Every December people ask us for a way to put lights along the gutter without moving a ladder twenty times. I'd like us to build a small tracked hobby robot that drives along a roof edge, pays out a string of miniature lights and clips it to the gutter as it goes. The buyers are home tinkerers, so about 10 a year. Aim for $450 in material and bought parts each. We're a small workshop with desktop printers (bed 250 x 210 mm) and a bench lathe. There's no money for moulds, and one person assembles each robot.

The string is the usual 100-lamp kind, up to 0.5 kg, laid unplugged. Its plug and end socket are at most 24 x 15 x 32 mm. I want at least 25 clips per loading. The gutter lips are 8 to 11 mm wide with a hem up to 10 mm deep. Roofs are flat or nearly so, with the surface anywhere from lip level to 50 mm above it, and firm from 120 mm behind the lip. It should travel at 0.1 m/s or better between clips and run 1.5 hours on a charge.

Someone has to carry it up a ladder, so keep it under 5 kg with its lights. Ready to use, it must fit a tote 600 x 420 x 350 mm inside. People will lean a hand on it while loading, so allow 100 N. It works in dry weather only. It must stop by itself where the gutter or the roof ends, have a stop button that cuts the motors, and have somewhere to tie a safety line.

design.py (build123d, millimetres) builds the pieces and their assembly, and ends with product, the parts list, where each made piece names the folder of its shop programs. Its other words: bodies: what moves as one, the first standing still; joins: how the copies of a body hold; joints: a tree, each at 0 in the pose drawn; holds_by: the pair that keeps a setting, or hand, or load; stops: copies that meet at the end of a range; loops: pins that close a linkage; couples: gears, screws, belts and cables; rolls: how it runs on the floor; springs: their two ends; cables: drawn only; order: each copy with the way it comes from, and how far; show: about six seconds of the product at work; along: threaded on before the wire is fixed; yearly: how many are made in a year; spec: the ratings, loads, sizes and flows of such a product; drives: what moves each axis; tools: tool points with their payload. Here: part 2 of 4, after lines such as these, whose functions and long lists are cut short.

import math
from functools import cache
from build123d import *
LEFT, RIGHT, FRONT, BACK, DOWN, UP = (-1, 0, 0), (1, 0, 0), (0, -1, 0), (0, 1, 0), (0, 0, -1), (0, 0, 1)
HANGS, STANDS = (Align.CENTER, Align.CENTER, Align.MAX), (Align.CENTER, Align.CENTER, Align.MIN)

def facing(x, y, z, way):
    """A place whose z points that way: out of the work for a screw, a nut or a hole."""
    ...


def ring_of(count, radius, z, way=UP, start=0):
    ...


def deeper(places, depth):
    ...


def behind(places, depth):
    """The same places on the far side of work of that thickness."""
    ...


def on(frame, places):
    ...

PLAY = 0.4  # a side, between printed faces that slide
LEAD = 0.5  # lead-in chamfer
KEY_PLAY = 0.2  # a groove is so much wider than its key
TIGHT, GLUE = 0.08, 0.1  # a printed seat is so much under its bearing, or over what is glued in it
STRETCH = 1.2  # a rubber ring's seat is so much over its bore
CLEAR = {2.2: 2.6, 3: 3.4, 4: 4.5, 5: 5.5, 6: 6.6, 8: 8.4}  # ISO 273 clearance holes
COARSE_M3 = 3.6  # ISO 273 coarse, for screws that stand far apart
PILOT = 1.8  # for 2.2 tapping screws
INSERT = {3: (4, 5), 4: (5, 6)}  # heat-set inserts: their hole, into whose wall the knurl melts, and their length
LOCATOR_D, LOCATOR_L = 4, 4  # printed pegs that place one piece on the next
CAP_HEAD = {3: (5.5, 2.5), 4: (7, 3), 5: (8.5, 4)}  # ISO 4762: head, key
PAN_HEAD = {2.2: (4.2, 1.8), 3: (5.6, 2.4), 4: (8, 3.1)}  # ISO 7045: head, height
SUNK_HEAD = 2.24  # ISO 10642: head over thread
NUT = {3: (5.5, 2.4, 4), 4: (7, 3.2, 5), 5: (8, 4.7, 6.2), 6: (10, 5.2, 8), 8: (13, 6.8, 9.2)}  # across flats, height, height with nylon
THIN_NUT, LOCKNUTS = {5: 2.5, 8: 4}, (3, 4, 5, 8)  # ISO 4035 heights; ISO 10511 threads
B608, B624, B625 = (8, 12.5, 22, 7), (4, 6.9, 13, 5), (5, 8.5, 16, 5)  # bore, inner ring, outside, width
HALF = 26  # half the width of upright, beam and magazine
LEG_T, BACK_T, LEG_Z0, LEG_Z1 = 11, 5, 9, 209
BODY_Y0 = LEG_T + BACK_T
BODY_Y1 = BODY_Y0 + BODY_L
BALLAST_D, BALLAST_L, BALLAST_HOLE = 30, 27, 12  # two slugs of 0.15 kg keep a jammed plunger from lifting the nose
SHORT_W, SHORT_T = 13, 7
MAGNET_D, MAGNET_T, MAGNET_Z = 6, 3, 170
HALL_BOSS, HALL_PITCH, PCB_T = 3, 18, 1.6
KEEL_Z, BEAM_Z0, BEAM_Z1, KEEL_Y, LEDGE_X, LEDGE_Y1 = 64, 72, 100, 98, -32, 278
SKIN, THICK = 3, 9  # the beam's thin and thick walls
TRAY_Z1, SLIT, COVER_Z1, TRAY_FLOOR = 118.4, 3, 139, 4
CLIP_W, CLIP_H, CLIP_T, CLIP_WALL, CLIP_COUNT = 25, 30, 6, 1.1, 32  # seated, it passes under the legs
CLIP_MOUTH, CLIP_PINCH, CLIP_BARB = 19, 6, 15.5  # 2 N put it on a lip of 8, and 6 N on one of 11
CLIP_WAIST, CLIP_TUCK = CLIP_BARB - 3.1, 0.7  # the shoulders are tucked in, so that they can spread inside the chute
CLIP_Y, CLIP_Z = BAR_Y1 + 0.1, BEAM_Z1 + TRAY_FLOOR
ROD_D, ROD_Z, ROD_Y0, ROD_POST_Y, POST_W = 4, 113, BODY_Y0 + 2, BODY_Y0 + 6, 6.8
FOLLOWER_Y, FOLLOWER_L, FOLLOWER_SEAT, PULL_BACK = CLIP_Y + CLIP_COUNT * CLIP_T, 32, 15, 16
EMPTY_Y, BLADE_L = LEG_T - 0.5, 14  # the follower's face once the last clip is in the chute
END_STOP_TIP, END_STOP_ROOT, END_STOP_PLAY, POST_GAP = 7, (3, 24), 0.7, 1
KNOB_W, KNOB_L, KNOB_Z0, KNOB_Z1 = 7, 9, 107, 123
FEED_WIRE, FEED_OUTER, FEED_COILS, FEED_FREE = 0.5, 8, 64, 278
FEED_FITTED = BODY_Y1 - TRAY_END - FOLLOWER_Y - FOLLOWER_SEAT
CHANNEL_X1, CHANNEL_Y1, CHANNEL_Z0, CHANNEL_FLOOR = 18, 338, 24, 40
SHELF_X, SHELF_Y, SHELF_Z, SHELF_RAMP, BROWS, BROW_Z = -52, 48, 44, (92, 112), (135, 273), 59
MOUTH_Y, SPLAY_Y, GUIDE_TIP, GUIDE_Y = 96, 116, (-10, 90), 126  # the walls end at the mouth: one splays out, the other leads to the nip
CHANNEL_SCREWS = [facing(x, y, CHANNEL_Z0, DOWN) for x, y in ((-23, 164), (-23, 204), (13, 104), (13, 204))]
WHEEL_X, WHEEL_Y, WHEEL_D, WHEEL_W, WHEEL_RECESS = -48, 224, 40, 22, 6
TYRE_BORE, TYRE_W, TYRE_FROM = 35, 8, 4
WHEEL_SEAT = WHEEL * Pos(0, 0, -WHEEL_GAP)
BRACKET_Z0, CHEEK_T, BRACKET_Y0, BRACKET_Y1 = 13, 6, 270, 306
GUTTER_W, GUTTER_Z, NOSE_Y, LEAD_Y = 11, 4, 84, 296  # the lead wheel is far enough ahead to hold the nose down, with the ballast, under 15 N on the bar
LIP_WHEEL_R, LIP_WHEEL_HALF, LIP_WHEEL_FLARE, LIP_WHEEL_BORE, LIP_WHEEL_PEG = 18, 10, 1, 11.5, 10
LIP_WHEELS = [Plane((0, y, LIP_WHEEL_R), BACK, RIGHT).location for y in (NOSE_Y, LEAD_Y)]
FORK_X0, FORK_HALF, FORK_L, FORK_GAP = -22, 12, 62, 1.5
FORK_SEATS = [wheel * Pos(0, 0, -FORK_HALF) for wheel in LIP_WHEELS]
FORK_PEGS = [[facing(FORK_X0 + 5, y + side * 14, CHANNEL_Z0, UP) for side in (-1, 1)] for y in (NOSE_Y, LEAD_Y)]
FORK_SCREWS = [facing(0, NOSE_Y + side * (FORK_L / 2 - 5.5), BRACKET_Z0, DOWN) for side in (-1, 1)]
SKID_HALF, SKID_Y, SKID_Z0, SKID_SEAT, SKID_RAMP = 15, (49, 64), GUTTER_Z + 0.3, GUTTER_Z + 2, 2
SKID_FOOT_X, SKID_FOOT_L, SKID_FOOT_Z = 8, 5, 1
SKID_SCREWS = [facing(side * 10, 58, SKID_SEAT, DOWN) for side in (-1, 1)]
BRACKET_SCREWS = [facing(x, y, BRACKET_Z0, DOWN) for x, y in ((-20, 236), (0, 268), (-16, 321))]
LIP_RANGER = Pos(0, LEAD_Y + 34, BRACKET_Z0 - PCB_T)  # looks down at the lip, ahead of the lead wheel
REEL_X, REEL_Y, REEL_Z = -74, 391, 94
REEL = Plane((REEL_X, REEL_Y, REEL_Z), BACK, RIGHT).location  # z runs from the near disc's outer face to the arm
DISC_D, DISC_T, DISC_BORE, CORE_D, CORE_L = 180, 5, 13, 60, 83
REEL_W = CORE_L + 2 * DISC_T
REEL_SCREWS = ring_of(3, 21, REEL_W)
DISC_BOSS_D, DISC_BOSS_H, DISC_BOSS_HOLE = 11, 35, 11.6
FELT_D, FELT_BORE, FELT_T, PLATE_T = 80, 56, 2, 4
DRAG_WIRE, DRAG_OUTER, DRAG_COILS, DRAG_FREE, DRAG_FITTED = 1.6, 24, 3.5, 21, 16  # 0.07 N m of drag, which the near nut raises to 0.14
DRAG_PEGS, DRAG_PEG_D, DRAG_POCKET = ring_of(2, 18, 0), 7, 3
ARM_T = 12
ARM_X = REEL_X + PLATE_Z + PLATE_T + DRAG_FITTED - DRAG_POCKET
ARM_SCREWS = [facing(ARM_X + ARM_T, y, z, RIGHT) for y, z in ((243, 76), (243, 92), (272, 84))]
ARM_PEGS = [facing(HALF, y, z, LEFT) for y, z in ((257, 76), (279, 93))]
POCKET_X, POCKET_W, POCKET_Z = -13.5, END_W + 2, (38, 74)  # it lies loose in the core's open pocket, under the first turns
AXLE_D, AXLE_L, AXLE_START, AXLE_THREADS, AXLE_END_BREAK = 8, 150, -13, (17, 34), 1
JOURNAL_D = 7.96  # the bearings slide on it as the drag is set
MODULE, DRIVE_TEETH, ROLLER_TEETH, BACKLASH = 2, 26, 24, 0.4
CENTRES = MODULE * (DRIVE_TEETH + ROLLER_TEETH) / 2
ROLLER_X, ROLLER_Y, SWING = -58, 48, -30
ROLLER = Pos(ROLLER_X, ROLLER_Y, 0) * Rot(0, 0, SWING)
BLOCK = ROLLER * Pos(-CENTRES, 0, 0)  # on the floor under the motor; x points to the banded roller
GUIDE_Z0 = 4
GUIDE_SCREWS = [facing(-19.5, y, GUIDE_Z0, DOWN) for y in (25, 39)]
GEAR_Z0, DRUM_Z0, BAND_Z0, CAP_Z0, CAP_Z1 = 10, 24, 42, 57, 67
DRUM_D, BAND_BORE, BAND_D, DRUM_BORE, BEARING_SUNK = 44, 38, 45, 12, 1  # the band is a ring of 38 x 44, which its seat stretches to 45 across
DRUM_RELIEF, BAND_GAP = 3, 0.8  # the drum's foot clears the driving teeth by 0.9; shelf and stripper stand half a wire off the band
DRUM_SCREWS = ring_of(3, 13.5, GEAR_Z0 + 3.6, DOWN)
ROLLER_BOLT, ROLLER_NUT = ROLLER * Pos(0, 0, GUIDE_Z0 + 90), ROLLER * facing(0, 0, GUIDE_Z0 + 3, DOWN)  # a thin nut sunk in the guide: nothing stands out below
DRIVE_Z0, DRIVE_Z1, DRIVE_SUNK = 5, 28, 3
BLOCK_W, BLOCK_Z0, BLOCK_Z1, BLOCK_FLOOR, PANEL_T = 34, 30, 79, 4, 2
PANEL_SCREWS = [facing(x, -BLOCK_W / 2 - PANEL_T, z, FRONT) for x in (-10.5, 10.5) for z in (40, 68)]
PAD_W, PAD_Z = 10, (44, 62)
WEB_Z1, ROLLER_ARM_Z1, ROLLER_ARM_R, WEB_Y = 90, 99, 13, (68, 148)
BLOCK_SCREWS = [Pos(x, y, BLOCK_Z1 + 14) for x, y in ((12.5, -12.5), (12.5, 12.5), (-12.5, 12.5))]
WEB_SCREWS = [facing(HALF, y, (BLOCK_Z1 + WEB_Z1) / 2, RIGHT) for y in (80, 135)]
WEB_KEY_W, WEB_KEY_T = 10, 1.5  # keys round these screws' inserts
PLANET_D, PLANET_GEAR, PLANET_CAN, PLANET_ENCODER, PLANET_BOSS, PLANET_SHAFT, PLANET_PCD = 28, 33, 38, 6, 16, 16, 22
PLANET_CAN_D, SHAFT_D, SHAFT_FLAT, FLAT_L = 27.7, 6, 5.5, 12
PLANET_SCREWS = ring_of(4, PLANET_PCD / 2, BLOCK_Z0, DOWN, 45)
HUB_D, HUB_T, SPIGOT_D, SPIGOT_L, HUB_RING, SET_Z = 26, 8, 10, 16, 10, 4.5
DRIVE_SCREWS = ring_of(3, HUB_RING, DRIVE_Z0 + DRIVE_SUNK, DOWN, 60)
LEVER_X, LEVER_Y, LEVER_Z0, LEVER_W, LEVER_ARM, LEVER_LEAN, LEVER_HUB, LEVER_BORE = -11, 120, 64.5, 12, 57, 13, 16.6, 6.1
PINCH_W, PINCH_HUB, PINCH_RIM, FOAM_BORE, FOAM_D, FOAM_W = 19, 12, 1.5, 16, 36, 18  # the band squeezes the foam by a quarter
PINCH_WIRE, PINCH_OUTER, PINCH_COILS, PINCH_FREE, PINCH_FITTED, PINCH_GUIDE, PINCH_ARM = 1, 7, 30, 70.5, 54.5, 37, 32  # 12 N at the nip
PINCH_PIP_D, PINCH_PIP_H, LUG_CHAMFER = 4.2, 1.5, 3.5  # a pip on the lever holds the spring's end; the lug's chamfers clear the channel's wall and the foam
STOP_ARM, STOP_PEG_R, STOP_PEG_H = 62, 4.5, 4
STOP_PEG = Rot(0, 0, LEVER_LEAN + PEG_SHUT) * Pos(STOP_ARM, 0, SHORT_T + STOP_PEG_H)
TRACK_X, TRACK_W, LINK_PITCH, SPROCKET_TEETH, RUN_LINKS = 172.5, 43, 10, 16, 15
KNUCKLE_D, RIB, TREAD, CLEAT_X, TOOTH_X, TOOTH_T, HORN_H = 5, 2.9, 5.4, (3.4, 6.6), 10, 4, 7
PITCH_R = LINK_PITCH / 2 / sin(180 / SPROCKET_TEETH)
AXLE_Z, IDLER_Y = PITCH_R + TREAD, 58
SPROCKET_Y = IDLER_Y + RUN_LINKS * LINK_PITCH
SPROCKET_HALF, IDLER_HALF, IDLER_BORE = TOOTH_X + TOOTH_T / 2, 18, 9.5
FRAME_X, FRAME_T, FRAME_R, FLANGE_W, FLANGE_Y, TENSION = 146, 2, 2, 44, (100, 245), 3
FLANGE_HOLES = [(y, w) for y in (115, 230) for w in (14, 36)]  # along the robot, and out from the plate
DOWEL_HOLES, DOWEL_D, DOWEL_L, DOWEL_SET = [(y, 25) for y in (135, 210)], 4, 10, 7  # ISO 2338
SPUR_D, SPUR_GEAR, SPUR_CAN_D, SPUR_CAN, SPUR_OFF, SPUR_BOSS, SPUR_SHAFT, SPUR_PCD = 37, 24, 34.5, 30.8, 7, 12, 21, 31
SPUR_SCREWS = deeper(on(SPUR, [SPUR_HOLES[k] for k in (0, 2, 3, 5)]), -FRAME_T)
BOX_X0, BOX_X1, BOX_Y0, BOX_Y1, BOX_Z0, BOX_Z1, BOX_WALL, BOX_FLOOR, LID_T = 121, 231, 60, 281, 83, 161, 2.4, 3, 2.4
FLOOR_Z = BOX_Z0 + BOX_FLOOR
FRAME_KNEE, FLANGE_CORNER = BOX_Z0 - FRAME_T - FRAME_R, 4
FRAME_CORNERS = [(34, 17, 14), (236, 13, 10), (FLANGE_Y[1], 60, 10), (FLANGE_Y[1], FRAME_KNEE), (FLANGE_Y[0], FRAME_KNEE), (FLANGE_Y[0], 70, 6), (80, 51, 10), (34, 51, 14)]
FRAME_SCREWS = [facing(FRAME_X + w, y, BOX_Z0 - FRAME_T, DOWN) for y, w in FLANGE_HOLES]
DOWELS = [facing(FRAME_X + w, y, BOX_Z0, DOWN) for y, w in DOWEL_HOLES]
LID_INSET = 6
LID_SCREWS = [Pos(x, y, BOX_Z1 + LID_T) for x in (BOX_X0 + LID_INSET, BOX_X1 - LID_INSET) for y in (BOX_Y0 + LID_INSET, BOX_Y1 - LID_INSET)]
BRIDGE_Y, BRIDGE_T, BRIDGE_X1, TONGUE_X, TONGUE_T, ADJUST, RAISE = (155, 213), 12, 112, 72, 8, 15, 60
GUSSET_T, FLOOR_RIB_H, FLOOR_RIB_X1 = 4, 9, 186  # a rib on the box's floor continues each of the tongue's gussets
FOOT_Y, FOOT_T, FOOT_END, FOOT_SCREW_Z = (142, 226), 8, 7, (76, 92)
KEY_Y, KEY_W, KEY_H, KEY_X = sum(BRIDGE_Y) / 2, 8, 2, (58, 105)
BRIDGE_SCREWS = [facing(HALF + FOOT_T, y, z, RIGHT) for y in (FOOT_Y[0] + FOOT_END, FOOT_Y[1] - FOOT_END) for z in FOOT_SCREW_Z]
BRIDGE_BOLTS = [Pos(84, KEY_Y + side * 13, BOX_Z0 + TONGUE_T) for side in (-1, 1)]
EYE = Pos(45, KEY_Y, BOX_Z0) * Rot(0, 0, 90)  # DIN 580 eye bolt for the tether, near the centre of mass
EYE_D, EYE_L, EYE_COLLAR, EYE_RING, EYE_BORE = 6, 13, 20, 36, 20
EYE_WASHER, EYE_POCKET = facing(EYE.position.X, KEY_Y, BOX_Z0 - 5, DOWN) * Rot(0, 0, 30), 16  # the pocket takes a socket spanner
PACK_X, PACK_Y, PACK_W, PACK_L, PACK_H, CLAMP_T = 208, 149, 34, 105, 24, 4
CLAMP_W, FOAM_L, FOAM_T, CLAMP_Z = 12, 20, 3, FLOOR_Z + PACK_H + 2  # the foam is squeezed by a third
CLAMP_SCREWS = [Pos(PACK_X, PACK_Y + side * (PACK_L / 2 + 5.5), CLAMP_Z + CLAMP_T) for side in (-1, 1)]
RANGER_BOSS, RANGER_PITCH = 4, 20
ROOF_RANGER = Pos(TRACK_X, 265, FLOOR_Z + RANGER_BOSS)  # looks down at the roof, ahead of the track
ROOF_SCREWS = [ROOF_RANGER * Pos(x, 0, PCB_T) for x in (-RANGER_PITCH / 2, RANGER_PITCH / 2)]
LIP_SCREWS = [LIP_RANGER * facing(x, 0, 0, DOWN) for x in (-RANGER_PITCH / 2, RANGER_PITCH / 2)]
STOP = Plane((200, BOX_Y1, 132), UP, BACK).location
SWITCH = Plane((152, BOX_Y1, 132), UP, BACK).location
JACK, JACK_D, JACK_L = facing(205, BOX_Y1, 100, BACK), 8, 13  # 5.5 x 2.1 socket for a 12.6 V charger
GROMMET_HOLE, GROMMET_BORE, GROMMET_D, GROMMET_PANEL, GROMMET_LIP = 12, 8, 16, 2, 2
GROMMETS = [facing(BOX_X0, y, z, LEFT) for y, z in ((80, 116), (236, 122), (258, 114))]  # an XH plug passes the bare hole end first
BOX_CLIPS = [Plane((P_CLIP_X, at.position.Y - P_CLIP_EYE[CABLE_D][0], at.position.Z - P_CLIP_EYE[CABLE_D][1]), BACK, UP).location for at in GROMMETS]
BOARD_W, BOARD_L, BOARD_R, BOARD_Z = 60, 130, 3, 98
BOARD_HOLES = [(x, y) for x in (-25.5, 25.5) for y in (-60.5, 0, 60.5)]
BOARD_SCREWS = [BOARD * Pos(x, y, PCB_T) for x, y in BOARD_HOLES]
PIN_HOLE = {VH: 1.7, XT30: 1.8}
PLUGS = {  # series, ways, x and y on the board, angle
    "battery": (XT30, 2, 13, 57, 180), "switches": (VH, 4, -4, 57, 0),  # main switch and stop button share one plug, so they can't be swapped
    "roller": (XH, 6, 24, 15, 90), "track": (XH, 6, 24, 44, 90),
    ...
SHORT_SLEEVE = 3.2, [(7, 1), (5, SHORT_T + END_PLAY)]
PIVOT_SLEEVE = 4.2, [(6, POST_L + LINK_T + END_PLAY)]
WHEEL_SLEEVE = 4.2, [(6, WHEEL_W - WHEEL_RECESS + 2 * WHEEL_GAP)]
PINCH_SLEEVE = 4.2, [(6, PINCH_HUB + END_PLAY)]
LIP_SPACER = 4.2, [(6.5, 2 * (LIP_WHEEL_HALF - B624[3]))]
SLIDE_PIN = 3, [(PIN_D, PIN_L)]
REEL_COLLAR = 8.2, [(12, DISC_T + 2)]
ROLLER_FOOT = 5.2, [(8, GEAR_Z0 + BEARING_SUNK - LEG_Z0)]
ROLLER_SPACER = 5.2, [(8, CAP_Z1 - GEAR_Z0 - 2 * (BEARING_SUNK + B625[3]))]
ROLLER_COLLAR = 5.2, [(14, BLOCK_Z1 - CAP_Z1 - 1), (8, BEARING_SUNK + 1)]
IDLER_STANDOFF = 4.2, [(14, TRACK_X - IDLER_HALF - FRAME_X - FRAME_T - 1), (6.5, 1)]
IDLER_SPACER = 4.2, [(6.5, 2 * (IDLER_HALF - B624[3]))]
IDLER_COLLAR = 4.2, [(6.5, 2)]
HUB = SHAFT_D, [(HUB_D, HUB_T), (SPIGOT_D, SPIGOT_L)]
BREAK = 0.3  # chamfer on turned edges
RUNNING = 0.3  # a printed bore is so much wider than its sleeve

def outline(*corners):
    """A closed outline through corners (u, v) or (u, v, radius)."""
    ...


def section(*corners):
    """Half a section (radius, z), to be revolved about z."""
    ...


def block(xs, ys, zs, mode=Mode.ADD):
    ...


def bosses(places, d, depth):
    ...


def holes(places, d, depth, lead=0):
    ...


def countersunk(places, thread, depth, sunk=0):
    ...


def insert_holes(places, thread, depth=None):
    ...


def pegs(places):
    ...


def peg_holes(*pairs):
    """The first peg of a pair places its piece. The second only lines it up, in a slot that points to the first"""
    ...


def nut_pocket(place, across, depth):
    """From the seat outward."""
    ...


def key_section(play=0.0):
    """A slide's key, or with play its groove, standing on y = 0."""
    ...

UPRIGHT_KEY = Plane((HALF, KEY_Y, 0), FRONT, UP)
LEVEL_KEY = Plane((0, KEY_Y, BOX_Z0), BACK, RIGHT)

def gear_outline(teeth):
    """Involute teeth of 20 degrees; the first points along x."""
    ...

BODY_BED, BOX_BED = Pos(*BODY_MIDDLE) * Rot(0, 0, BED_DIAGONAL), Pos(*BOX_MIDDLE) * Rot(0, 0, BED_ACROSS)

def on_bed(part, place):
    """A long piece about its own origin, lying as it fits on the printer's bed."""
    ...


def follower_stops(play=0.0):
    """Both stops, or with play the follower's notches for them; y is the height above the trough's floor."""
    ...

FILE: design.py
def make_clip():
    """It stands on y = 0. The flare finds the lip, the long thin legs spring over it, the barbs catch under its hem, and the wire lies free under the crown."""
    w, mouth, pinch, room, wall = CLIP_W / 2, CLIP_MOUTH / 2, CLIP_PINCH / 2, GUTTER_W / 2 + 0.1, CLIP_WALL
    inside = [(0, CLIP_H - wall), (w - wall, CLIP_H - wall, 1), (w - wall - CLIP_TUCK, CLIP_H - 4.8), (room, CLIP_BARB), (pinch, CLIP_BARB), (pinch, CLIP_BARB - 1), (mouth, 0)]
    outside = [(w, 0), (w, wall), (mouth + 0.9, wall), (pinch + 2.5, CLIP_WAIST, 1), (w - CLIP_TUCK, CLIP_H - 5.2), (w, CLIP_H, 2), (0, CLIP_H)]
    with BuildPart() as clip:
        with BuildSketch():
            add(outline(*inside, *outside))
            mirror(about=Plane.YZ)
        extrude(amount=CLIP_T)
    return clip.part


def make_follower():
    """y is the height above the trough's floor, z runs from the back to the face that pushes."""
    rod, slit = ROD_Z - CLIP_Z, TRAY_Z1 - CLIP_Z
    with BuildPart() as follower:
        with BuildSketch():
            with Locations((0, CLIP_H / 2 + 0.1)):
                RectangleRounded(CLIP_W, CLIP_H - 0.4, 1.5)
        extrude(amount=FOLLOWER_L)
        with BuildSketch():
            with Locations((-HALF + 6, slit + SLIT / 2)):
                Rectangle(16, SLIT - 0.6)  # blade through the slit
            with Locations((-HALF - PLAY - KNOB_W / 2, (KNOB_Z0 + KNOB_Z1) / 2 - CLIP_Z)):
                RectangleRounded(KNOB_W, KNOB_Z1 - KNOB_Z0, 2)
        extrude(amount=KNOB_L)
        block((2 - HALF, 0), (slit + 0.3, slit + SLIT - 0.3), (0, BLADE_L))  # the blade's root
        block((-POST_W / 2 - PLAY, POST_W / 2 + PLAY), (0, slit + 1), (FOLLOWER_L - ROD_POST_Y + EMPTY_Y - POST_GAP, FOLLOWER_L), Mode.SUBTRACT)  # passes over the rod's post and never touches it
        with BuildSketch(Plane.XY.offset(FOLLOWER_L)):  # the notches' floors land on the back plate's stops
            add(follower_stops(END_STOP_PLAY))
        extrude(amount=EMPTY_Y - BODY_Y0, mode=Mode.SUBTRACT)
        bore, seat = FEED_OUTER / 2 + 0.5, FOLLOWER_L - FOLLOWER_SEAT
        holes([facing(0, rod, 0, DOWN)], 2 * bore, seat - 0.5, LEAD)
        with Locations((0, rod, seat - 0.5)):
            Cone(bore, ROD_D / 2 + 0.3, 2.2, align=STANDS, mode=Mode.SUBTRACT)
        holes([facing(0, rod, 0, DOWN)], ROD_D + 0.6, FOLLOWER_L)
    return follower.part


def make_feed_rod():
    with BuildPart() as rod:
        Cylinder(ROD_D / 2, BODY_Y1 - ROD_Y0, align=STANDS)
    return rod.part


def tube(bore, outside, length):
    with BuildPart() as piece:
        Cylinder(outside / 2, length, align=STANDS)
        Cylinder(bore / 2, length, align=STANDS, mode=Mode.SUBTRACT)
    return piece.part


def make_feed_spring():
    return tube(FEED_OUTER - 2 * FEED_WIRE, FEED_OUTER, FEED_FITTED)


# ---------------------------------------------------------------- string channel and wheels


def clear_far_disc():
    holes([REEL * facing(0, 0, REEL_W - DISC_T - 1.5, DOWN)], DISC_D + 4, 2 * DISC_T)


def make_string_channel():
    left, right, splay = LEDGE_X + SKIN, CHANNEL_X1 - SKIN, [(LEDGE_X, SPLAY_Y + 1), (SHELF_X, MOUTH_Y + SKIN)]
    well, band = LIP_WHEEL_R + 1, BAND_D / 2 + BAND_GAP
    with BuildPart() as channel:
        with BuildSketch(Plane.XY.offset(CHANNEL_Z0)):  # the walls
            add(outline((LEDGE_X, CHANNEL_Y1), *splay, (SHELF_X + 2, MOUTH_Y + 1), (left, SPLAY_Y, 8), (left, CHANNEL_Y1)))
            add(outline((CHANNEL_X1, CHANNEL_Y1), (right, CHANNEL_Y1), (right, GUIDE_Y, 8), (*GUIDE_TIP, 1.5), (right - 7, MOUTH_Y), (CHANNEL_X1, MOUTH_Y)))
            for screw in CHANNEL_SCREWS:  # screw columns, ramped so that no lamp catches
                x, y = screw.position.X, screw.position.Y
                if y > GUIDE_Y:
                    wall, crest = (left, x + 4) if x < 0 else (right, x - 4)
                    add(outline((wall, y - 20), (crest, y - 5, 4), (crest, y + 5, 4), (wall, y + 20)))
        extrude(amount=KEEL_Z - CHANNEL_Z0)
        with BuildSketch(Plane.YZ.offset(SHELF_X)):  # the floor
            add(outline((SHELF_Y, CHANNEL_Z0), (CHANNEL_Y1, CHANNEL_Z0), (CHANNEL_Y1, CHANNEL_Z0 + SKIN), (CHANNEL_Y1 - 13, CHANNEL_FLOOR, 10),
                        (SHELF_RAMP[1], CHANNEL_FLOOR, 20), (SHELF_RAMP[0], SHELF_Z, 20), (SHELF_Y, SHELF_Z, 5)))
        extrude(amount=CHANNEL_X1 - SHELF_X)
        with BuildSketch():  # its far corners are cut off to fit the printer's bed
            add(outline((SHELF_X, SHELF_Y), (CHANNEL_X1 - 20, SHELF_Y), (CHANNEL_X1, SHELF_Y + 20, 5), (CHANNEL_X1, CHANNEL_Y1 - 24), (CHANNEL_X1 - 24, CHANNEL_Y1), (LEDGE_X, CHANNEL_Y1, 2), *splay))
        extrude(amount=KEEL_Z, mode=Mode.INTERSECT)
        with BuildSketch(Plane.YZ.offset(SHELF_X)):
            add(outline((SHELF_Y, CHANNEL_Z0), (CHANNEL_Y1, CHANNEL_Z0), (CHANNEL_Y1, CHANNEL_Z0 + SKIN), (CHANNEL_Y1 - 4, CHANNEL_Z0 + 12, 8), (BRACKET_Y1 + 6, KEEL_Z, 8), (SHELF_Y, KEEL_Z)))
        extrude(amount=CHANNEL_X1 - SHELF_X, mode=Mode.INTERSECT)
        with BuildSketch(Plane.XZ):  # the shelf overhangs at 45 degrees
            add(outline((LEDGE_X - 2, CHANNEL_Z0), (SHELF_X, CHANNEL_Z0), (SHELF_X, SHELF_Z - 2)))
        extrude(amount=-SPLAY_Y, mode=Mode.SUBTRACT)
        with Locations(ROLLER * Pos(0, 0, CHANNEL_Z0)):  # round the band, and clear of the gear under it
            Cylinder(band, SHELF_Z, align=STANDS, mode=Mode.SUBTRACT)
            Cone(band + 4, band, 4, align=STANDS, mode=Mode.SUBTRACT)
        with BuildSketch(Plane.YZ):  # the lip wheels' wells
            with Locations(*[(wheel.position.Y, LIP_WHEEL_R) for wheel in LIP_WHEELS]):
                RegularPolygon(well, 8, major_radius=False, rotation=22.5)
        extrude(amount=LIP_WHEEL_HALF + 1, both=True, mode=Mode.SUBTRACT)
        clear_far_disc()
        countersunk(CHANNEL_SCREWS, 3, KEEL_Z - CHANNEL_Z0)
        peg_holes(*FORK_PEGS)
        insert_holes(deeper(FORK_SCREWS + BRACKET_SCREWS, CHANNEL_Z0 - BRACKET_Z0), 4)
    return on_bed(channel.part, BODY_BED)


def fork(k):
    """What a plate under the channel needs to carry a lip wheel: the window, the axle's two seats, and the pegs."""
    y, reach = LIP_WHEELS[k].position.Y, LIP_WHEEL_R + FORK_GAP
    block((-FORK_HALF, FORK_HALF), (y - reach, y + reach), (BRACKET_Z0, CHANNEL_Z0), Mode.SUBTRACT)
    holes([LIP_WHEELS[k] * Pos(0, 0, CHANNEL_X1)], LIP_SPACER[1][0][0] + KEY_PLAY, CHANNEL_X1, 0.3)
    insert_holes([FORK_SEATS[k]], 4)
    pegs(FORK_PEGS[k])


def make_nose_fork():
    with BuildPart() as plate:
        with BuildSketch(Plane.XY.offset(BRACKET_Z0)):
            with Locations(((FORK_X0 + CHANNEL_X1) / 2, NOSE_Y)):
                RectangleRounded(CHANNEL_X1 - FORK_X0, FORK_L, 6)
        extrude(amount=CHANNEL_Z0 - BRACKET_Z0)
        fork(0)
        countersunk(FORK_SCREWS, 4, CHANNEL_Z0 - BRACKET_Z0)
        insert_holes(deeper(SKID_SCREWS, BRACKET_Z0 - SKID_SEAT), 3)
    return plate.part


def make_skid():
    """Its ramp faces the way the robot travels, and its feet straddle the lip."""
    (front, rear), low = SKID_Y, SKID_Z0
    with BuildPart() as skid:
        with BuildSketch(Plane.YZ):
            add(outline((front, low), (rear - SKID_RAMP, low), (rear, low + SKID_RAMP), (rear, BRACKET_Z0), (front, BRACKET_Z0)))
        extrude(amount=SKID_HALF, both=True)
        for side in (-1, 1):
            block((side * SKID_FOOT_X, side * SKID_HALF), (front, front + SKID_FOOT_L), (SKID_FOOT_Z, low))
        countersunk(SKID_SCREWS, 3, BRACKET_Z0 - SKID_SEAT, SKID_SEAT - SKID_Z0)
    return skid.part


def make_wheel_bracket():
    near, boss, ranger = LEDGE_X - 0.2, WHEEL_D / 2 - BRACKET_Z0, LIP_RANGER.position.Y
    with BuildPart() as bracket:
        with BuildSketch(Plane.XY.offset(BRACKET_Z0)):
            add(outline((near, WHEEL_Y - boss), (-10, WHEEL_Y - boss, 5), (-10, BRACKET_Y0 - 25, 8), (CHANNEL_X1, BRACKET_Y0 - 8, 8), (CHANNEL_X1, CHANNEL_Y1),
                        (FORK_X0, CHANNEL_Y1, 10), (FORK_X0, BRACKET_Y1 - 5, 3), (near, BRACKET_Y1 - 5)))
        extrude(amount=CHANNEL_Z0 - BRACKET_Z0)
        with BuildSketch(Plane.YZ.offset(near - CHEEK_T)):
            add(outline((BRACKET_Y0, BRACKET_Z0), (BRACKET_Y1 - 5, BRACKET_Z0), (BRACKET_Y1, BRACKET_Z0 + 7, 6), (BRACKET_Y1, KEEL_Z - 1, 3), (BRACKET_Y1 - 16, KEEL_Z - 1, 3), (BRACKET_Y0, CHANNEL_Z0, 6)))
        extrude(amount=CHEEK_T)
        with BuildSketch(Plane.YZ.offset(near)):
            add(outline((WHEEL_Y - boss, BRACKET_Z0), (WHEEL_Y + boss, BRACKET_Z0), (WHEEL_Y + boss, BRACKET_Z0 + 2 * boss, 6), (WHEEL_Y - boss, BRACKET_Z0 + 2 * boss, 6)))
        extrude(amount=WHEEL_SEAT.position.X - near)
        insert_holes([WHEEL_SEAT], 4)
        fork(1)
        clear_far_disc()
        block((-6.5, 6.5), (ranger - 3, ranger + 3), (BRACKET_Z0, CHANNEL_Z0), Mode.SUBTRACT)  # for the lip sensor's socket and lead
        block((0, CHANNEL_X1), (ranger - 3, ranger + 1.5), (CHANNEL_Z0 - 4.4, CHANNEL_Z0), Mode.SUBTRACT)
        holes(deeper(LIP_SCREWS, PCB_T), PILOT, 5.6)
        countersunk(BRACKET_SCREWS, 4, CHANNEL_Z0 - BRACKET_Z0)
    return bracket.part


def make_lip_wheel_half():
    """z runs from the wheel's middle. Each half has a peg and the hole for the other's."""
    tread, side, bore, seat = LIP_WHEEL_R - GUTTER_Z, GUTTER_W / 2 + 0.2, LIP_WHEEL_BORE / 2, Pos(0, 0, LIP_WHEEL_HALF)
    with BuildPart() as half:
        revolve(section((bore, 0), (tread, 0), (tread, side), (LIP_WHEEL_R, side + LIP_WHEEL_FLARE, 0.8), (LIP_WHEEL_R, LIP_WHEEL_HALF - LEAD), (LIP_WHEEL_R - LEAD, LIP_WHEEL_HALF), (bore, LIP_WHEEL_HALF)), Axis.Z)
        holes([seat], B624[2] - TIGHT, B624[3], LEAD)
        holes(deeper([seat], B624[3]), LIP_WHEEL_BORE, B624[3], (B624[2] - TIGHT - LIP_WHEEL_BORE) / 2)
        pegs([facing(LIP_WHEEL_PEG, 0, 0, DOWN)])
        holes([facing(-LIP_WHEEL_PEG, 0, 0, DOWN)], LOCATOR_D + RUNNING, LOCATOR_L + 1, LEAD)
    return half.part


def make_rear_wheel():
    rim, seat, bore, far = WHEEL_D / 2 - 1, (TYRE_BORE + STRETCH) / 2, (WHEEL_SLEEVE[1][0][0] + RUNNING) / 2, TYRE_FROM + TYRE_W
    with BuildPart() as wheel:
        revolve(section((bore, 0), (rim - LEAD, 0), (rim, LEAD), (rim, TYRE_FROM), (seat, TYRE_FROM), (seat, far), (rim, far + rim - seat), (rim, WHEEL_W, 3), (7.5, WHEEL_W), (6, WHEEL_W - 1.5),
                        (6, WHEEL_W - WHEEL_RECESS), (bore + LEAD, WHEEL_W - WHEEL_RECESS), (bore, WHEEL_W - WHEEL_RECESS - LEAD)), Axis.Z)
    return wheel.part


# ---------------------------------------------------------------- reel


def disc():
    with BuildPart() as blank:
        Cylinder(DISC_D / 2, DISC_T, align=STANDS)
        chamfer(blank.edges().filter_by(GeomType.CIRCLE), LEAD)
        holes([Pos(0, 0, DISC_T)], DISC_BORE, DISC_T)
        holes([Pos(0, 0, DISC_T)], B608[2] - 3, 0.6)  # clears the bearing's shield
    return blank.part


def make_near_disc():
    seats = deeper(REEL_SCREWS, REEL_W - DISC_T - DISC_BOSS_H)
    with BuildPart() as near:
        add(disc())
        bosses(seats, DISC_BOSS_D, DISC_BOSS_H)
        insert_holes(seats, 4, 10)
    return near.part


def make_far_disc():
    with BuildPart() as far:
        add(disc())
        countersunk(ring_of(3, REEL_SCREWS[0].position.X, 0, DOWN), 4, DISC_T)
    return far.part


def make_reel_core():
    seat, width, bore = (B608[2] - TIGHT) / 2, B608[3], 8.5
    with BuildPart() as core:
        revolve(section((seat + LEAD, 0), (CORE_D / 2, 0), (CORE_D / 2, CORE_L), (seat + LEAD, CORE_L), (seat, CORE_L - LEAD), (seat, CORE_L - width),
                        (bore, CORE_L - width - seat + bore), (bore, width), (seat, width), (seat, LEAD)), Axis.Z)
        with BuildSketch(Plane.XZ):  # the pocket; the wire leaves it up the ramp
            add(outline((POCKET_X, POCKET_Z[0]), (POCKET_X, POCKET_Z[1]), (-CORE_D / 2, POCKET_Z[1]), (-CORE_D / 2, POCKET_Z[0] - CORE_D / 2 - POCKET_X)))
        extrude(amount=POCKET_W / 2, both=True, mode=Mode.SUBTRACT)
        holes(deeper(REEL_SCREWS, DISC_T + DISC_T), CLEAR[4], CORE_L)
        holes(behind(REEL_SCREWS, REEL_W), DISC_BOSS_HOLE, DISC_BOSS_H + 0.2, LEAD)
    return core.part


def make_felt_washer():
    return tube(FELT_BORE, FELT_D, FELT_T)


def make_drag_plate():
    reach = PLATE_T + DRAG_FITTED + 5
    with BuildPart() as plate:
        Cylinder(FELT_D / 2, PLATE_T, align=STANDS)
        Cylinder(DRAG_OUTER / 2 - DRAG_WIRE - 0.3, PLATE_T + 3, align=STANDS)
        with Locations(*DRAG_PEGS):
            Cylinder(DRAG_PEG_D / 2, reach, align=STANDS)
        chamfer(plate.edges().group_by(Axis.Z)[-1], 0.8)
        holes([facing(0, 0, 0, DOWN)], AXLE_D + 0.6, PLATE_T + 3, LEAD)
    return plate.part


def make_reel_arm():
    root, end = BODY_Y1 - 54, 26
    with BuildPart() as arm:
        with BuildSketch(Plane.YZ.offset(ARM_X)):
            add(outline((root, REEL_Z - end, 6), (REEL_Y + end, REEL_Z - end, end - 2), (REEL_Y + end, REEL_Z + end, end - 2), (root, BEAM_Z1, 6)))
        extrude(amount=ARM_T)
        block((HALF, ARM_X), (root + 2, BODY_Y1 - 4), (REEL_Z - end + 1, BEAM_Z1 - 1))
        face = REEL * Pos(0, 0, ARM_X - REEL_X)
        holes(behind([face], 0), DRAG_OUTER + 1, DRAG_POCKET, LEAD)
        holes(behind([face], 0), AXLE_D + 0.2, ARM_T)
        holes(behind(on(face, DRAG_PEGS), 0), DRAG_PEG_D + 0.6, ARM_T, LEAD)
        holes(ARM_SCREWS, CLEAR[4], ARM_X + ARM_T - HALF)
        pegs(ARM_PEGS)
    return arm.part


def make_reel_axle():
    with BuildPart() as axle:
        Cylinder(JOURNAL_D / 2, AXLE_L, align=STANDS)
        bosses([facing(0, 0, 0, DOWN)], AXLE_D, AXLE_THREADS[0])
        bosses([Pos(0, 0, AXLE_L)], AXLE_D, AXLE_THREADS[1])
        ends = axle.edges().filter_by(GeomType.CIRCLE).group_by(Axis.Z)
        chamfer(ends[0] + ends[-1], AXLE_END_BREAK)
    return axle.part


def make_drag_spring():
    return tube(DRAG_OUTER - 2 * DRAG_WIRE, DRAG_OUTER, DRAG_FITTED)


# ---------------------------------------------------------------- rollers


def make_roller_arm():
    motor_r, ear = BLOCK_W / 2, BLOCK_W / 2 + 0.5
    rear_left, over_roller = ((BLOCK * Pos(x, y, 0)).position for x, y in ((-motor_r + 4, ear - 2), (CENTRES, 0)))
    with BuildPart() as arm:
        with BuildSketch(Plane(BLOCK).offset(BLOCK_Z1)):
            add(outline((-ear, -ear, motor_r), (ear + 2, -ear, 10), (CENTRES + ROLLER_ARM_R, -ROLLER_ARM_R, ROLLER_ARM_R - 2), (CENTRES + ROLLER_ARM_R, ROLLER_ARM_R, ROLLER_ARM_R - 2), (ear + 2, ear, 10), (-ear, ear, 4)))
        extrude(amount=ROLLER_ARM_Z1 - BLOCK_Z1)
        with BuildSketch(Plane.XY.offset(BLOCK_Z1)):  # web to the beam
            add(outline((over_roller.X, over_roller.Y), (-HALF, WEB_Y[0]), (-HALF, WEB_Y[1]), (-HALF - 16, WEB_Y[1], 8), (rear_left.X, rear_left.Y)))
        extrude(amount=WEB_Z1 - BLOCK_Z1)
        for screw in WEB_SCREWS:
            with BuildSketch(Plane((-HALF, screw.position.Y, BLOCK_Z1))):
                add(outline((0, -WEB_KEY_W / 2), (WEB_KEY_T - LEAD, -WEB_KEY_W / 2), (WEB_KEY_T, LEAD - WEB_KEY_W / 2), (WEB_KEY_T, WEB_KEY_W / 2 - LEAD), (WEB_KEY_T - LEAD, WEB_KEY_W / 2), (0, WEB_KEY_W / 2)))
            extrude(amount=WEB_Z1 - BLOCK_Z1)
        holes([BLOCK * facing(0, 0, BLOCK_Z1, DOWN)], PLANET_CAN_D + KEY_PLAY, ROLLER_ARM_Z1 - BLOCK_Z1, LEAD)  # pilots the motor, and so sets the gears' centres
        holes(on(BLOCK, BLOCK_SCREWS), CLEAR[3], ROLLER_ARM_Z1 - BLOCK_Z1)
        holes(behind(on(BLOCK, BLOCK_SCREWS), 0), CAP_HEAD[3][0] + 0.5, ROLLER_ARM_Z1 - BLOCK_Z1)
        holes([ROLLER * facing(0, 0, BLOCK_Z1, DOWN)], 5 + KEY_PLAY, ROLLER_ARM_Z1 - BLOCK_Z1, LEAD)
        holes(behind([ROLLER_BOLT], 0), CAP_HEAD[5][0] + 0.5, ROLLER_ARM_Z1 - BLOCK_Z1)
        insert_holes(deeper(WEB_SCREWS, 2 * HALF - WEB_KEY_T), 4, 12)
    return arm.part


def make_motor_block():
    with BuildPart() as housing:
        block((-BLOCK_W / 2, BLOCK_W / 2), (-BLOCK_W / 2, BLOCK_W / 2), (BLOCK_Z0, BLOCK_Z1))
        fillet(housing.edges().filter_by(Axis.Z).group_by(Axis.Y)[-1], 2)
        holes([Pos(0, 0, BLOCK_Z1)], PLANET_D + 0.4, BLOCK_Z1 - BLOCK_Z0 - BLOCK_FLOOR, LEAD)
        holes([Pos(0, 0, BLOCK_Z0 + BLOCK_FLOOR)], PLANET_BOSS + 0.2, BLOCK_FLOOR, 0.3)
        countersunk(PLANET_SCREWS, 3, BLOCK_FLOOR)
        block((-PAD_W / 2, PAD_W / 2), (-BLOCK_W / 2, 0), PAD_Z, Mode.SUBTRACT)
        holes(deeper(PANEL_SCREWS, PANEL_T), PILOT, 5.4)
        insert_holes(deeper(BLOCK_SCREWS, BLOCK_SCREWS[0].position.Z - BLOCK_Z1), 3)
    return housing.part


def make_motor_panel():
    with BuildPart() as panel:
        block((-BLOCK_W / 2, BLOCK_W / 2), (-BLOCK_W / 2 - PANEL_T, -BLOCK_W / 2), (BLOCK_Z0, BLOCK_Z1 - 0.2))
        chamfer(panel.faces().sort_by(Axis.Y)[0].edges(), 0.8)
        block((0.3 - PAD_W / 2, PAD_W / 2 - 0.3), (-BLOCK_W / 2, -PLANET_D / 2), (PAD_Z[0] + 0.3, PAD_Z[1] - 0.3))  # pad that steadies the gearbox
        holes(PANEL_SCREWS, CLEAR[2.2], PANEL_T)
    return panel.part


def make_toothed_roller():
    tip = MODULE * (DRIVE_TEETH + 2) / 2
    with BuildPart() as gear:
        with BuildSketch(Plane.XY.offset(DRIVE_Z0)):
            add(gear_outline(DRIVE_TEETH))
        extrude(amount=DRIVE_Z1 - DRIVE_Z0)
        revolve(section((tip - 3, DRIVE_Z1), (tip + 1, DRIVE_Z1 - 3), (tip + 1, DRIVE_Z1)), Axis.Z, mode=Mode.SUBTRACT)
        holes([Pos(0, 0, DRIVE_Z1)], HUB_D + 0.6, HUB_T - 1, LEAD)
        holes([Pos(0, 0, DRIVE_Z1 - HUB_T + 1)], SPIGOT_D + 0.2, SPIGOT_L, LEAD)
        countersunk(DRIVE_SCREWS, 3, SPIGOT_L, DRIVE_SUNK)
    return gear.part


def make_roller_gear():
    with BuildPart() as gear:
        with BuildSketch(Plane.XY.offset(GEAR_Z0)):
            add(gear_outline(ROLLER_TEETH), rotation=180 / ROLLER_TEETH)
        extrude(amount=DRUM_Z0 - GEAR_Z0)
        holes([facing(0, 0, GEAR_Z0, DOWN)], B625[2] - TIGHT, BEARING_SUNK + B625[3], LEAD)
        holes([Pos(0, 0, DRUM_Z0)], DRUM_BORE, DRUM_Z0 - GEAR_Z0)
        holes(DRUM_SCREWS, CLEAR[3], DRUM_Z0 - GEAR_Z0)
        holes(behind(DRUM_SCREWS, 0), 6.2, DRUM_Z0 - GEAR_Z0)
    return gear.part


def make_roller_drum():
    r, seat, bore = DRUM_D / 2, (BAND_BORE + STRETCH) / 2, DRUM_BORE / 2
    with BuildPart() as drum:
        revolve(section((bore, DRUM_Z0), (r - DRUM_RELIEF, DRUM_Z0), (r, DRUM_Z0 + DRUM_RELIEF), (r, BAND_Z0), (seat, BAND_Z0), (seat, CAP_Z0 - LEAD), (seat - LEAD, CAP_Z0), (bore + 3, CAP_Z0), (bore + 1, CAP_Z0 + 2), (bore, CAP_Z0 + 2)), Axis.Z)
        holes(DRUM_SCREWS, CLEAR[3], CAP_Z1)
    return drum.part


def make_roller_cap():
    with BuildPart() as cap:
        revolve(section((DRUM_BORE / 2 + 3.1, CAP_Z0), (DRUM_D / 2, CAP_Z0), (DRUM_D / 2, CAP_Z1, 1.5), (DRUM_BORE / 2, CAP_Z1), (DRUM_BORE / 2, CAP_Z0 + 3.1)), Axis.Z)
        holes([Pos(0, 0, CAP_Z1)], B625[2] - TIGHT, BEARING_SUNK + B625[3], LEAD)
        insert_holes(deeper(DRUM_SCREWS, CAP_Z0 - DRUM_SCREWS[0].position.Z), 3)
    return cap.part


def make_lower_guide():
    x0, x1, y0, y1 = ROLLER_X - 23, -13, BODY_Y0 + 3, ROLLER_Y + 16
    with BuildPart() as guide:
        with BuildSketch(Plane.XY.offset(GUIDE_Z0)):
            add(outline((x0, y0, 12), (x1, y0, 3), (x1, y1 - 18, 3), (ROLLER_X + 10, y1, 8), (ROLLER_X - 8, y1, 4), (x0, ROLLER_Y - 6, 10)))
        extrude(amount=LEG_Z0 - GUIDE_Z0)
        nut_pocket(ROLLER_NUT, NUT[5][0] + RUNNING, LEG_Z0)
        holes([ROLLER * Pos(0, 0, LEG_Z0)], CLEAR[5], LEG_Z0, 0.3)
        countersunk(GUIDE_SCREWS, 3, LEG_Z0 - GUIDE_Z0)
    return guide.part

def make_pinch_lever():
    w, peg = LEVER_W / 2, STOP_PEG.position
    with BuildPart() as lever:
        with BuildSketch():
            with Locations((LEVER_ARM / 2, 0)):
                SlotCenterToCenter(LEVER_ARM, LEVER_W)
            SlotArc(Line((LEVER_ARM, 0), (peg.X, peg.Y)), 2 * STOP_PEG_R)
            with Locations((PINCH_ARM, 0)):  # the spring rocks on the ridge in its notch, which takes the beam's lug when the nip is open
                add(outline((-9, -w), (-4, -w - 3, 4), (4, -w - 3, 4), (9, -w)))
                add(outline((0, 0), (4, -1.2), (6, -1.2), (8, w), (-6, w), (-4, -1.2)), mode=Mode.SUBTRACT)
        extrude(amount=SHORT_T)
        with Locations(facing(PINCH_ARM, 0, SHORT_T / 2, BACK)):  # the pip
            Cylinder(PINCH_PIP_D / 2, PINCH_PIP_H, align=HANGS)
            Cone(PINCH_PIP_D / 2, PINCH_PIP_D / 2 - PINCH_PIP_H, PINCH_PIP_H, align=STANDS)
        Cylinder(w, LEVER_HUB, align=STANDS)
        bosses([STOP_PEG], 2 * STOP_PEG_R, STOP_PEG_H)
        holes([STOP_PEG], MAGNET_D + GLUE, MAGNET_T + 0.2, 0.3)
        holes([Pos(0, 0, LEVER_HUB)], LEVER_BORE, LEVER_HUB, 0.3)
        insert_holes([facing(LEVER_ARM, 0, 0, DOWN)], 4, SHORT_T)
    return lever.part


def make_pinch_roller():
    seat, bore = (FOAM_BORE + STRETCH) / 2, (PINCH_SLEEVE[1][0][0] + RUNNING) / 2
    with BuildPart() as roller:
        revolve(section((bore, 0.3), (bore + 0.3, 0), (seat + 2, 0), (seat + 2, PINCH_RIM), (seat, PINCH_RIM), (seat, PINCH_W - 1), (seat - 1, PINCH_W), (5, PINCH_W), (5, PINCH_HUB), (bore, PINCH_HUB)), Axis.Z)
    return roller.part


def make_pinch_tyre():
    return tube(FOAM_BORE, FOAM_D, FOAM_W)


def make_pinch_spring():
    return tube(PINCH_OUTER - 2 * PINCH_WIRE, PINCH_OUTER, PINCH_FITTED)


# ---------------------------------------------------------------- track unit


def frame_holes():
    """Round holes in the frame's plate: place and diameter."""
    return [((SPROCKET_Y, AXLE_Z), SPUR_BOSS + 0.3)] + [((screw.position.Y, screw.position.Z), CLEAR[3]) for screw in SPUR_SCREWS]


def make_track_frame():
    outer = FRAME_R + FRAME_T
    with BuildPart() as frame:
        with BuildSketch():
            add(outline(*FRAME_CORNERS))
            for centre, d in frame_holes():
                with Locations(centre):
                    Circle(d / 2, mode=Mode.SUBTRACT)
            with Locations((IDLER_Y, AXLE_Z)):
                SlotCenterToCenter(2 * TENSION, CLEAR[4], mode=Mode.SUBTRACT)
        extrude(amount=FRAME_T)
        with BuildSketch(Plane.YZ.offset(FLANGE_Y[0])):
            add(outline((FRAME_KNEE - 1, 0), (BOX_Z0, 0, outer), (BOX_Z0, FLANGE_W), (BOX_Z0 - FRAME_T, FLANGE_W), (BOX_Z0 - FRAME_T, FRAME_T, FRAME_R), (FRAME_KNEE - 1, FRAME_T)))
        extrude(amount=FLANGE_Y[1] - FLANGE_Y[0])
        fillet(frame.edges().filter_by(Axis.Y).group_by(Axis.Z)[-1], FLANGE_CORNER)
        holes([facing(y, BOX_Z0, w, BACK) for y, w in FLANGE_HOLES], CLEAR[4], FRAME_T)
        holes([facing(y, BOX_Z0, w, BACK) for y, w in DOWEL_HOLES], DOWEL_D + KEY_PLAY, FRAME_T)
    return frame.part


def make_sprocket_half():
    """The toothed disc lies on z = 0, the boss points to the track's middle."""
    with BuildPart() as half:
        with BuildSketch():
            Circle(PITCH_R + 2)
            with PolarLocations(PITCH_R, SPROCKET_TEETH):
                Circle(KNUCKLE_D / 2 + 0.2, mode=Mode.SUBTRACT)
                add(outline((-1, -2.5), (3, -4.6), (3, 4.6), (-1, 2.5)), mode=Mode.SUBTRACT)
        extrude(amount=TOOTH_T)
        with Locations((0, 0, TOOTH_T)):
            Cone(16.5, 13, SPROCKET_HALF - TOOTH_T, align=STANDS)
        holes([facing(0, 0, 0, DOWN)], SPIGOT_D + 0.2, SPROCKET_HALF, LEAD)
        holes(ring_of(3, HUB_RING, SPROCKET_HALF, UP, 60), CLEAR[3], SPROCKET_HALF)
    return half.part


def make_idler_half():
    """z runs from the track's middle; the two halves leave a vee for the guide horns."""
    rim, groove = PITCH_R - KNUCKLE_D / 2, PITCH_R - HORN_H - 2
    with BuildPart() as half:
        revolve(section((IDLER_BORE / 2, 0), (groove, 0), (groove, 1), (rim, 1 + rim - groove), (rim, IDLER_HALF, 1), (rim - 3, IDLER_HALF), (rim - 5, IDLER_HALF - 4), (11, IDLER_HALF - 4), (10, IDLER_HALF), (IDLER_BORE / 2, IDLER_HALF)), Axis.Z)
        holes([Pos(0, 0, IDLER_HALF)], B624[2] - TIGHT, B624[3], LEAD)
    return half.part


# ---------------------------------------------------------------- box and bridge


def make_bridge():
    z0, face = BOX_Z0 - BRIDGE_T, HALF + FOOT_T
    low, top = FOOT_SCREW_Z[0] - RAISE, FOOT_SCREW_Z[1]
    with BuildPart() as bridge:
        with BuildSketch(Plane.YZ.offset(HALF)):  # the foot
            with Locations((KEY_Y, (low + top) / 2)):
                RectangleRounded(FOOT_Y[1] - FOOT_Y[0], top - low + 2 * FOOT_END, FOOT_END - 1)
            with Locations(*[(screw.position.Y, (low + top) / 2) for screw in BRIDGE_SCREWS[::2]]):
                SlotCenterToCenter(top - low, CLEAR[4], rotation=90, mode=Mode.SUBTRACT)
        extrude(amount=FOOT_T)
        with BuildSketch(Plane.XY.offset(z0)):  # the deck
            add(outline((face, BRIDGE_Y[0]), (BRIDGE_X1, BRIDGE_Y[0], 8), (BRIDGE_X1, BRIDGE_Y[1], 8), (face, BRIDGE_Y[1])))
            with Locations(*[(bolt.position.X, bolt.position.Y) for bolt in BRIDGE_BOLTS]):
                SlotCenterToCenter(2 * ADJUST, CLEAR[5], mode=Mode.SUBTRACT)
        extrude(amount=BRIDGE_T)
        with BuildSketch(Plane.XZ.offset(-BRIDGE_Y[0]), Plane.XZ.offset(5 - BRIDGE_Y[1])):
            add(outline((face, z0), (face + 32, z0), (face, z0 - 32)))
        extrude(amount=-5)
        extrude(LEVEL_KEY.offset(KEY_X[0]) * key_section(), amount=KEY_X[1] - KEY_X[0], dir=RIGHT)
        with BuildSketch(Plane.XZ.offset(-KEY_Y)):
            add(outline((KEY_X[0], BOX_Z0), (KEY_X[0] + KEY_H, BOX_Z0 + KEY_H), (KEY_X[0], BOX_Z0 + KEY_H)))
        extrude(amount=KEY_W / 2, both=True, mode=Mode.SUBTRACT)
        extrude(UPRIGHT_KEY * key_section(KEY_PLAY), amount=BEAM_Z1, dir=UP, mode=Mode.SUBTRACT)
        holes([EYE], CLEAR[EYE_D], BRIDGE_T)
        nut_pocket(EYE_WASHER, EYE_POCKET, BRIDGE_T)
    return bridge.part


def make_box():
    x0, x1, y0, y1 = BOX_X0 + BOX_WALL, BOX_X1 - BOX_WALL, BOX_Y0 + BOX_WALL, BOX_Y1 - BOX_WALL
    post_tops, board_seats, ranger_seats = deeper(CLAMP_SCREWS, CLAMP_T), deeper(BOARD_SCREWS, PCB_T), deeper(ROOF_SCREWS, PCB_T)
    with BuildPart() as box:
        block((BOX_X0, BOX_X1), (BOX_Y0, BOX_Y1), (BOX_Z0, BOX_Z1))
        fillet(box.edges().filter_by(Axis.Z), 1)
        block((x0, x1), (y0, y1), (FLOOR_Z, BOX_Z1), Mode.SUBTRACT)
        with BuildSketch(Plane.XY.offset(BOX_Z0)):  # tongue for the bridge
            add(outline((TONGUE_X, BRIDGE_Y[0], 8), (BOX_X0, BRIDGE_Y[0]), (BOX_X0, BRIDGE_Y[1]), (TONGUE_X, BRIDGE_Y[1], 8)))
        extrude(amount=TONGUE_T)
        with BuildSketch(Plane.XZ.offset(-BRIDGE_Y[0]), Plane.XZ.offset(GUSSET_T - BRIDGE_Y[1])):
            add(outline((BOX_X0 - 30, BOX_Z0 + TONGUE_T), (BOX_X0, BOX_Z0 + TONGUE_T), (BOX_X0, BOX_Z0 + TONGUE_T + 14)))
        extrude(amount=-GUSSET_T)
        for y in (BRIDGE_Y[0], BRIDGE_Y[1] - GUSSET_T):
            block((x0, FLOOR_RIB_X1), (y, y + GUSSET_T), (FLOOR_Z, FLOOR_Z + FLOOR_RIB_H))
        with Locations(*deeper(LID_SCREWS, LID_T)):
            Box(9, 9, BOX_Z1 - FLOOR_Z, align=HANGS)
        bosses(deeper(FRAME_SCREWS, FRAME_T + 1), 11, 9.6)
        bosses(DOWELS, 9, DOWEL_SET + 2)
        bosses(board_seats, 7.5, BOARD_Z - FLOOR_Z)
        bosses(post_tops, 10, CLAMP_Z - FLOOR_Z)
        bosses(ranger_seats, 6, RANGER_BOSS)
        for seat in BOX_CLIPS:
            x, y, z = seat.position
            bosses([seat], 9, z - FLOOR_Z)
            block((x0, x), (y - 1.5, y + 1.5), (FLOOR_Z, z - 7))
        for side in (-1, 1):
            block((PACK_X + side * (PACK_W / 2 + 0.3), PACK_X + side * (PACK_W / 2 + 2.7)), (PACK_Y - 25, PACK_Y + 45), (FLOOR_Z, FLOOR_Z + 8))
        insert_holes(deeper(LID_SCREWS, LID_T) + board_seats + post_tops + BOX_CLIPS, 3)
        insert_holes(deeper(FRAME_SCREWS, FRAME_T), 4, BOARD_Z - BOX_Z0)
        holes(DOWELS, DOWEL_D + GLUE, DOWEL_SET, 0.3)
        extrude(LEVEL_KEY.offset(TONGUE_X) * key_section(KEY_PLAY), amount=KEY_X[1] + ADJUST - TONGUE_X, dir=RIGHT, mode=Mode.SUBTRACT)
        holes(ranger_seats, PILOT, 5.6)
        holes(deeper([ROOF_RANGER], RANGER_BOSS), 9, BOX_FLOOR)
        holes(BRIDGE_BOLTS, CLEAR[5], TONGUE_T)
        holes(GROMMETS, GROMMET_HOLE, BOX_WALL)
        holes(deeper(GROMMETS, GROMMET_PANEL), GROMMET_D + 2, BOX_WALL - GROMMET_PANEL)
        holes([JACK], JACK_D + 0.2, BOX_WALL)
        holes([STOP], 22.3, BOX_WALL)  # IEC 60947-5-1, 22 mm
        with Locations(SWITCH):
            Box(19.4, 13, BOX_WALL, align=HANGS, mode=Mode.SUBTRACT)  # 21 x 15 rocker
    return on_bed(box.part, BOX_BED)


def make_lid():
    inset, post = BOX_WALL + 0.3, 2 * LID_INSET
    with BuildPart() as lid:
        block((BOX_X0, BOX_X1), (BOX_Y0, BOX_Y1), (BOX_Z1, BOX_Z1 + LID_T))
        fillet(lid.edges().filter_by(Axis.Z), 1)
        for x in (BOX_X0 + inset, BOX_X1 - inset - 2):  # lips
            block((x, x + 2), (BOX_Y0 + post, BOX_Y1 - post), (BOX_Z1 - 4, BOX_Z1))
        for y in (BOX_Y0 + inset, BOX_Y1 - inset - 2):
            block((BOX_X0 + post, BOX_X1 - post), (y, y + 2), (BOX_Z1 - 4, BOX_Z1))
        chamfer(lid.edges().group_by(Axis.Z)[0], LEAD)
        holes(LID_SCREWS, COARSE_M3, LID_T)
    return on_bed(lid.part, BOX_BED)


def make_battery_clamp():
    span = CLAMP_SCREWS[1].position.Y - CLAMP_SCREWS[0].position.Y
    with BuildPart() as clamp:
        with BuildSketch():
            SlotCenterToCenter(span, CLAMP_W, rotation=90)
            with Locations((0, -span / 2), (0, span / 2)):
                Circle(CLEAR[3] / 2, mode=Mode.SUBTRACT)
        extrude(amount=CLAMP_T)
    return clamp.part


def make_controller_board():
    with BuildPart() as board:
        with BuildSketch():
            RectangleRounded(BOARD_W, BOARD_L, BOARD_R)
            with Locations(*BOARD_HOLES):
                Circle(1.6, mode=Mode.SUBTRACT)
            for series, d in PIN_HOLE.items():  # JST VH and XT30 pins
                with Locations(*[(x + (k - (ways - 1) / 2) * series[0], y) for kind, ways, x, y, _ in PLUGS.values() if kind == series for k in range(ways)]):
                    Circle(d / 2, mode=Mode.SUBTRACT)
        extrude(amount=PCB_T)
    return board.part


# ---------------------------------------------------------------- turned pieces


def bush(bore, steps):
    corners, z = [(bore / 2, 0)], 0
    for d, length in steps:
        corners += [(d / 2, z), (d / 2, z + length - BREAK), (d / 2 - BREAK, z + length)]
        z += length
    with BuildPart() as piece:
        revolve(section(*corners, (bore / 2, z)), Axis.Z)
    return piece.part


def make_short_sleeve():
    return bush(*SHORT_SLEEVE)


def make_pivot_sleeve():
    return bush(*PIVOT_SLEEVE)


def make_wheel_sleeve():
    return bush(*WHEEL_SLEEVE)


def make_pinch_sleeve():
    return bush(*PINCH_SLEEVE)


def make_lip_spacer():
    return bush(*LIP_SPACER)


def make_slide_pin():
    return bush(*SLIDE_PIN)


def make_reel_collar():
    return bush(*REEL_COLLAR)


def make_roller_foot():
    return bush(*ROLLER_FOOT)


def make_roller_spacer():
    return bush(*ROLLER_SPACER)


def make_roller_collar():
    return bush(*ROLLER_COLLAR)


def make_idler_standoff():
    return bush(*IDLER_STANDOFF)


def make_idler_spacer():
    return bush(*IDLER_SPACER)


def make_idler_collar():
    return bush(*IDLER_COLLAR)


def make_ballast():
    with BuildPart() as ballast:
        Cylinder(BALLAST_D / 2, BALLAST_L, align=STANDS)
        chamfer(ballast.edges().filter_by(GeomType.CIRCLE), BREAK)
        holes([facing(0, 0, 0, DOWN)], 4, BALLAST_HOLE)
    return ballast.part


HUB_HOLES = ring_of(3, HUB_RING, HUB_T, UP, 60)


def make_hub():
    with BuildPart() as hub:
        add(bush(*HUB))
        holes(HUB_HOLES, 3, HUB_T)
        holes([facing(HUB_D / 2, 0, SET_Z, RIGHT)], 4, HUB_D / 2)
    return hub.part


# ---------------------------------------------------------------- bought: fasteners and bearings


def shank(d, length):
    revolve(section((0, 0), (d / 2, 0), (d / 2, 0.12 * d - length), (0.38 * d, -length), (0, -length)), Axis.Z)


def key_socket(across, top, depth):
    with BuildSketch(Plane.XY.offset(top)) as hexagon:
        RegularPolygon(across / 2, 6, major_radius=False)
    extrude(hexagon.sketch, amount=-depth, mode=Mode.SUBTRACT)


def make_cap_screw(d, length):
    head, key = CAP_HEAD[d]
    with BuildPart() as screw:
        Cylinder(head / 2, d, align=STANDS)
        chamfer(screw.edges().group_by(Axis.Z)[-1], d / 10)
        shank(d, length)
        key_socket(key, d, 0.55 * d)
    return screw.part


def make_sunk_screw(d, length):
    with BuildPart() as screw:
        Cone(d / 2, SUNK_HEAD * d / 2, (SUNK_HEAD - 1) * d / 2, align=HANGS)
        shank(d, length)
        key_socket(d / 2 + 0.5, 0, 0.44 * d)
    return screw.part


def make_pan_screw(d, length):
    head, high = PAN_HEAD[d]
    with BuildPart() as screw:
        Cylinder(head / 2, high, align=STANDS)
        fillet(screw.edges().group_by(Axis.Z)[-1], 0.55 * high)
        shank(d, length)
        with Locations(Pos(0, 0, high), Pos(0, 0, high) * Rot(0, 0, 90)):
            Box(0.5 * head, 0.12 * head, 0.55 * high, align=HANGS, mode=Mode.SUBTRACT)
    return screw.part


def make_set_screw(d, length):
    with BuildPart() as screw:
        shank(d, length)
        key_socket(d / 2, 0, 0.75 * d)
    return screw.part


def make_nut(d, nylon=False, thin=False):
    across, high, whole = NUT[d]
    with BuildPart() as nut:
        with BuildSketch():
            RegularPolygon(across / 2, 6, major_radius=False)
        extrude(amount=THIN_NUT[d] if thin else high)
        if nylon:
            Cylinder(0.47 * across, whole, align=STANDS)
            chamfer(nut.edges().group_by(Axis.Z)[-1], 0.07 * across)
        holes([Pos(0, 0, whole)], d, whole)
    return nut.part


def make_eye_bolt():
    wire = (EYE_RING - EYE_BORE) / 2
    with BuildPart() as bolt:
        shank(EYE_D, EYE_L)
        revolve(section((0, 0), (EYE_COLLAR / 2, 0), (EYE_COLLAR / 2, 2.7), (2.2, 6), (0, 6)), Axis.Z)
        with Locations(facing(0, 0, EYE_RING / 2, FRONT)):
            Torus((EYE_RING - wire) / 2, wire / 2)
    return bolt.part


def make_dowel():
    with BuildPart() as dowel:
        Cylinder(DOWEL_D / 2, DOWEL_L, align=STANDS)
        chamfer(dowel.edges().filter_by(GeomType.CIRCLE), 0.4)
    return dowel.part


def make_insert(thread):
    outside, length = INSERT[thread]
    with BuildPart() as insert:
        bosses([Pos()], outside, length)
        holes([Pos()], thread, length)
    return insert.part


def make_inner_ring(size):
    return tube(size[0], size[1], size[3])


def make_outer_ring(size):
    with BuildPart() as ring:
        add(tube(size[1] + 0.1, size[2], size[3]))
        holes([Pos(0, 0, size[3]), facing(0, 0, 0, DOWN)], 0.86 * size[2], 0.3)  # the seals lie under the faces
    return ring.part


def make_magnet():
    with BuildPart() as magnet:
        Cylinder(MAGNET_D / 2, MAGNET_T, align=STANDS)
        chamfer(magnet.edges().filter_by(GeomType.CIRCLE), 0.15)
    return magnet.part
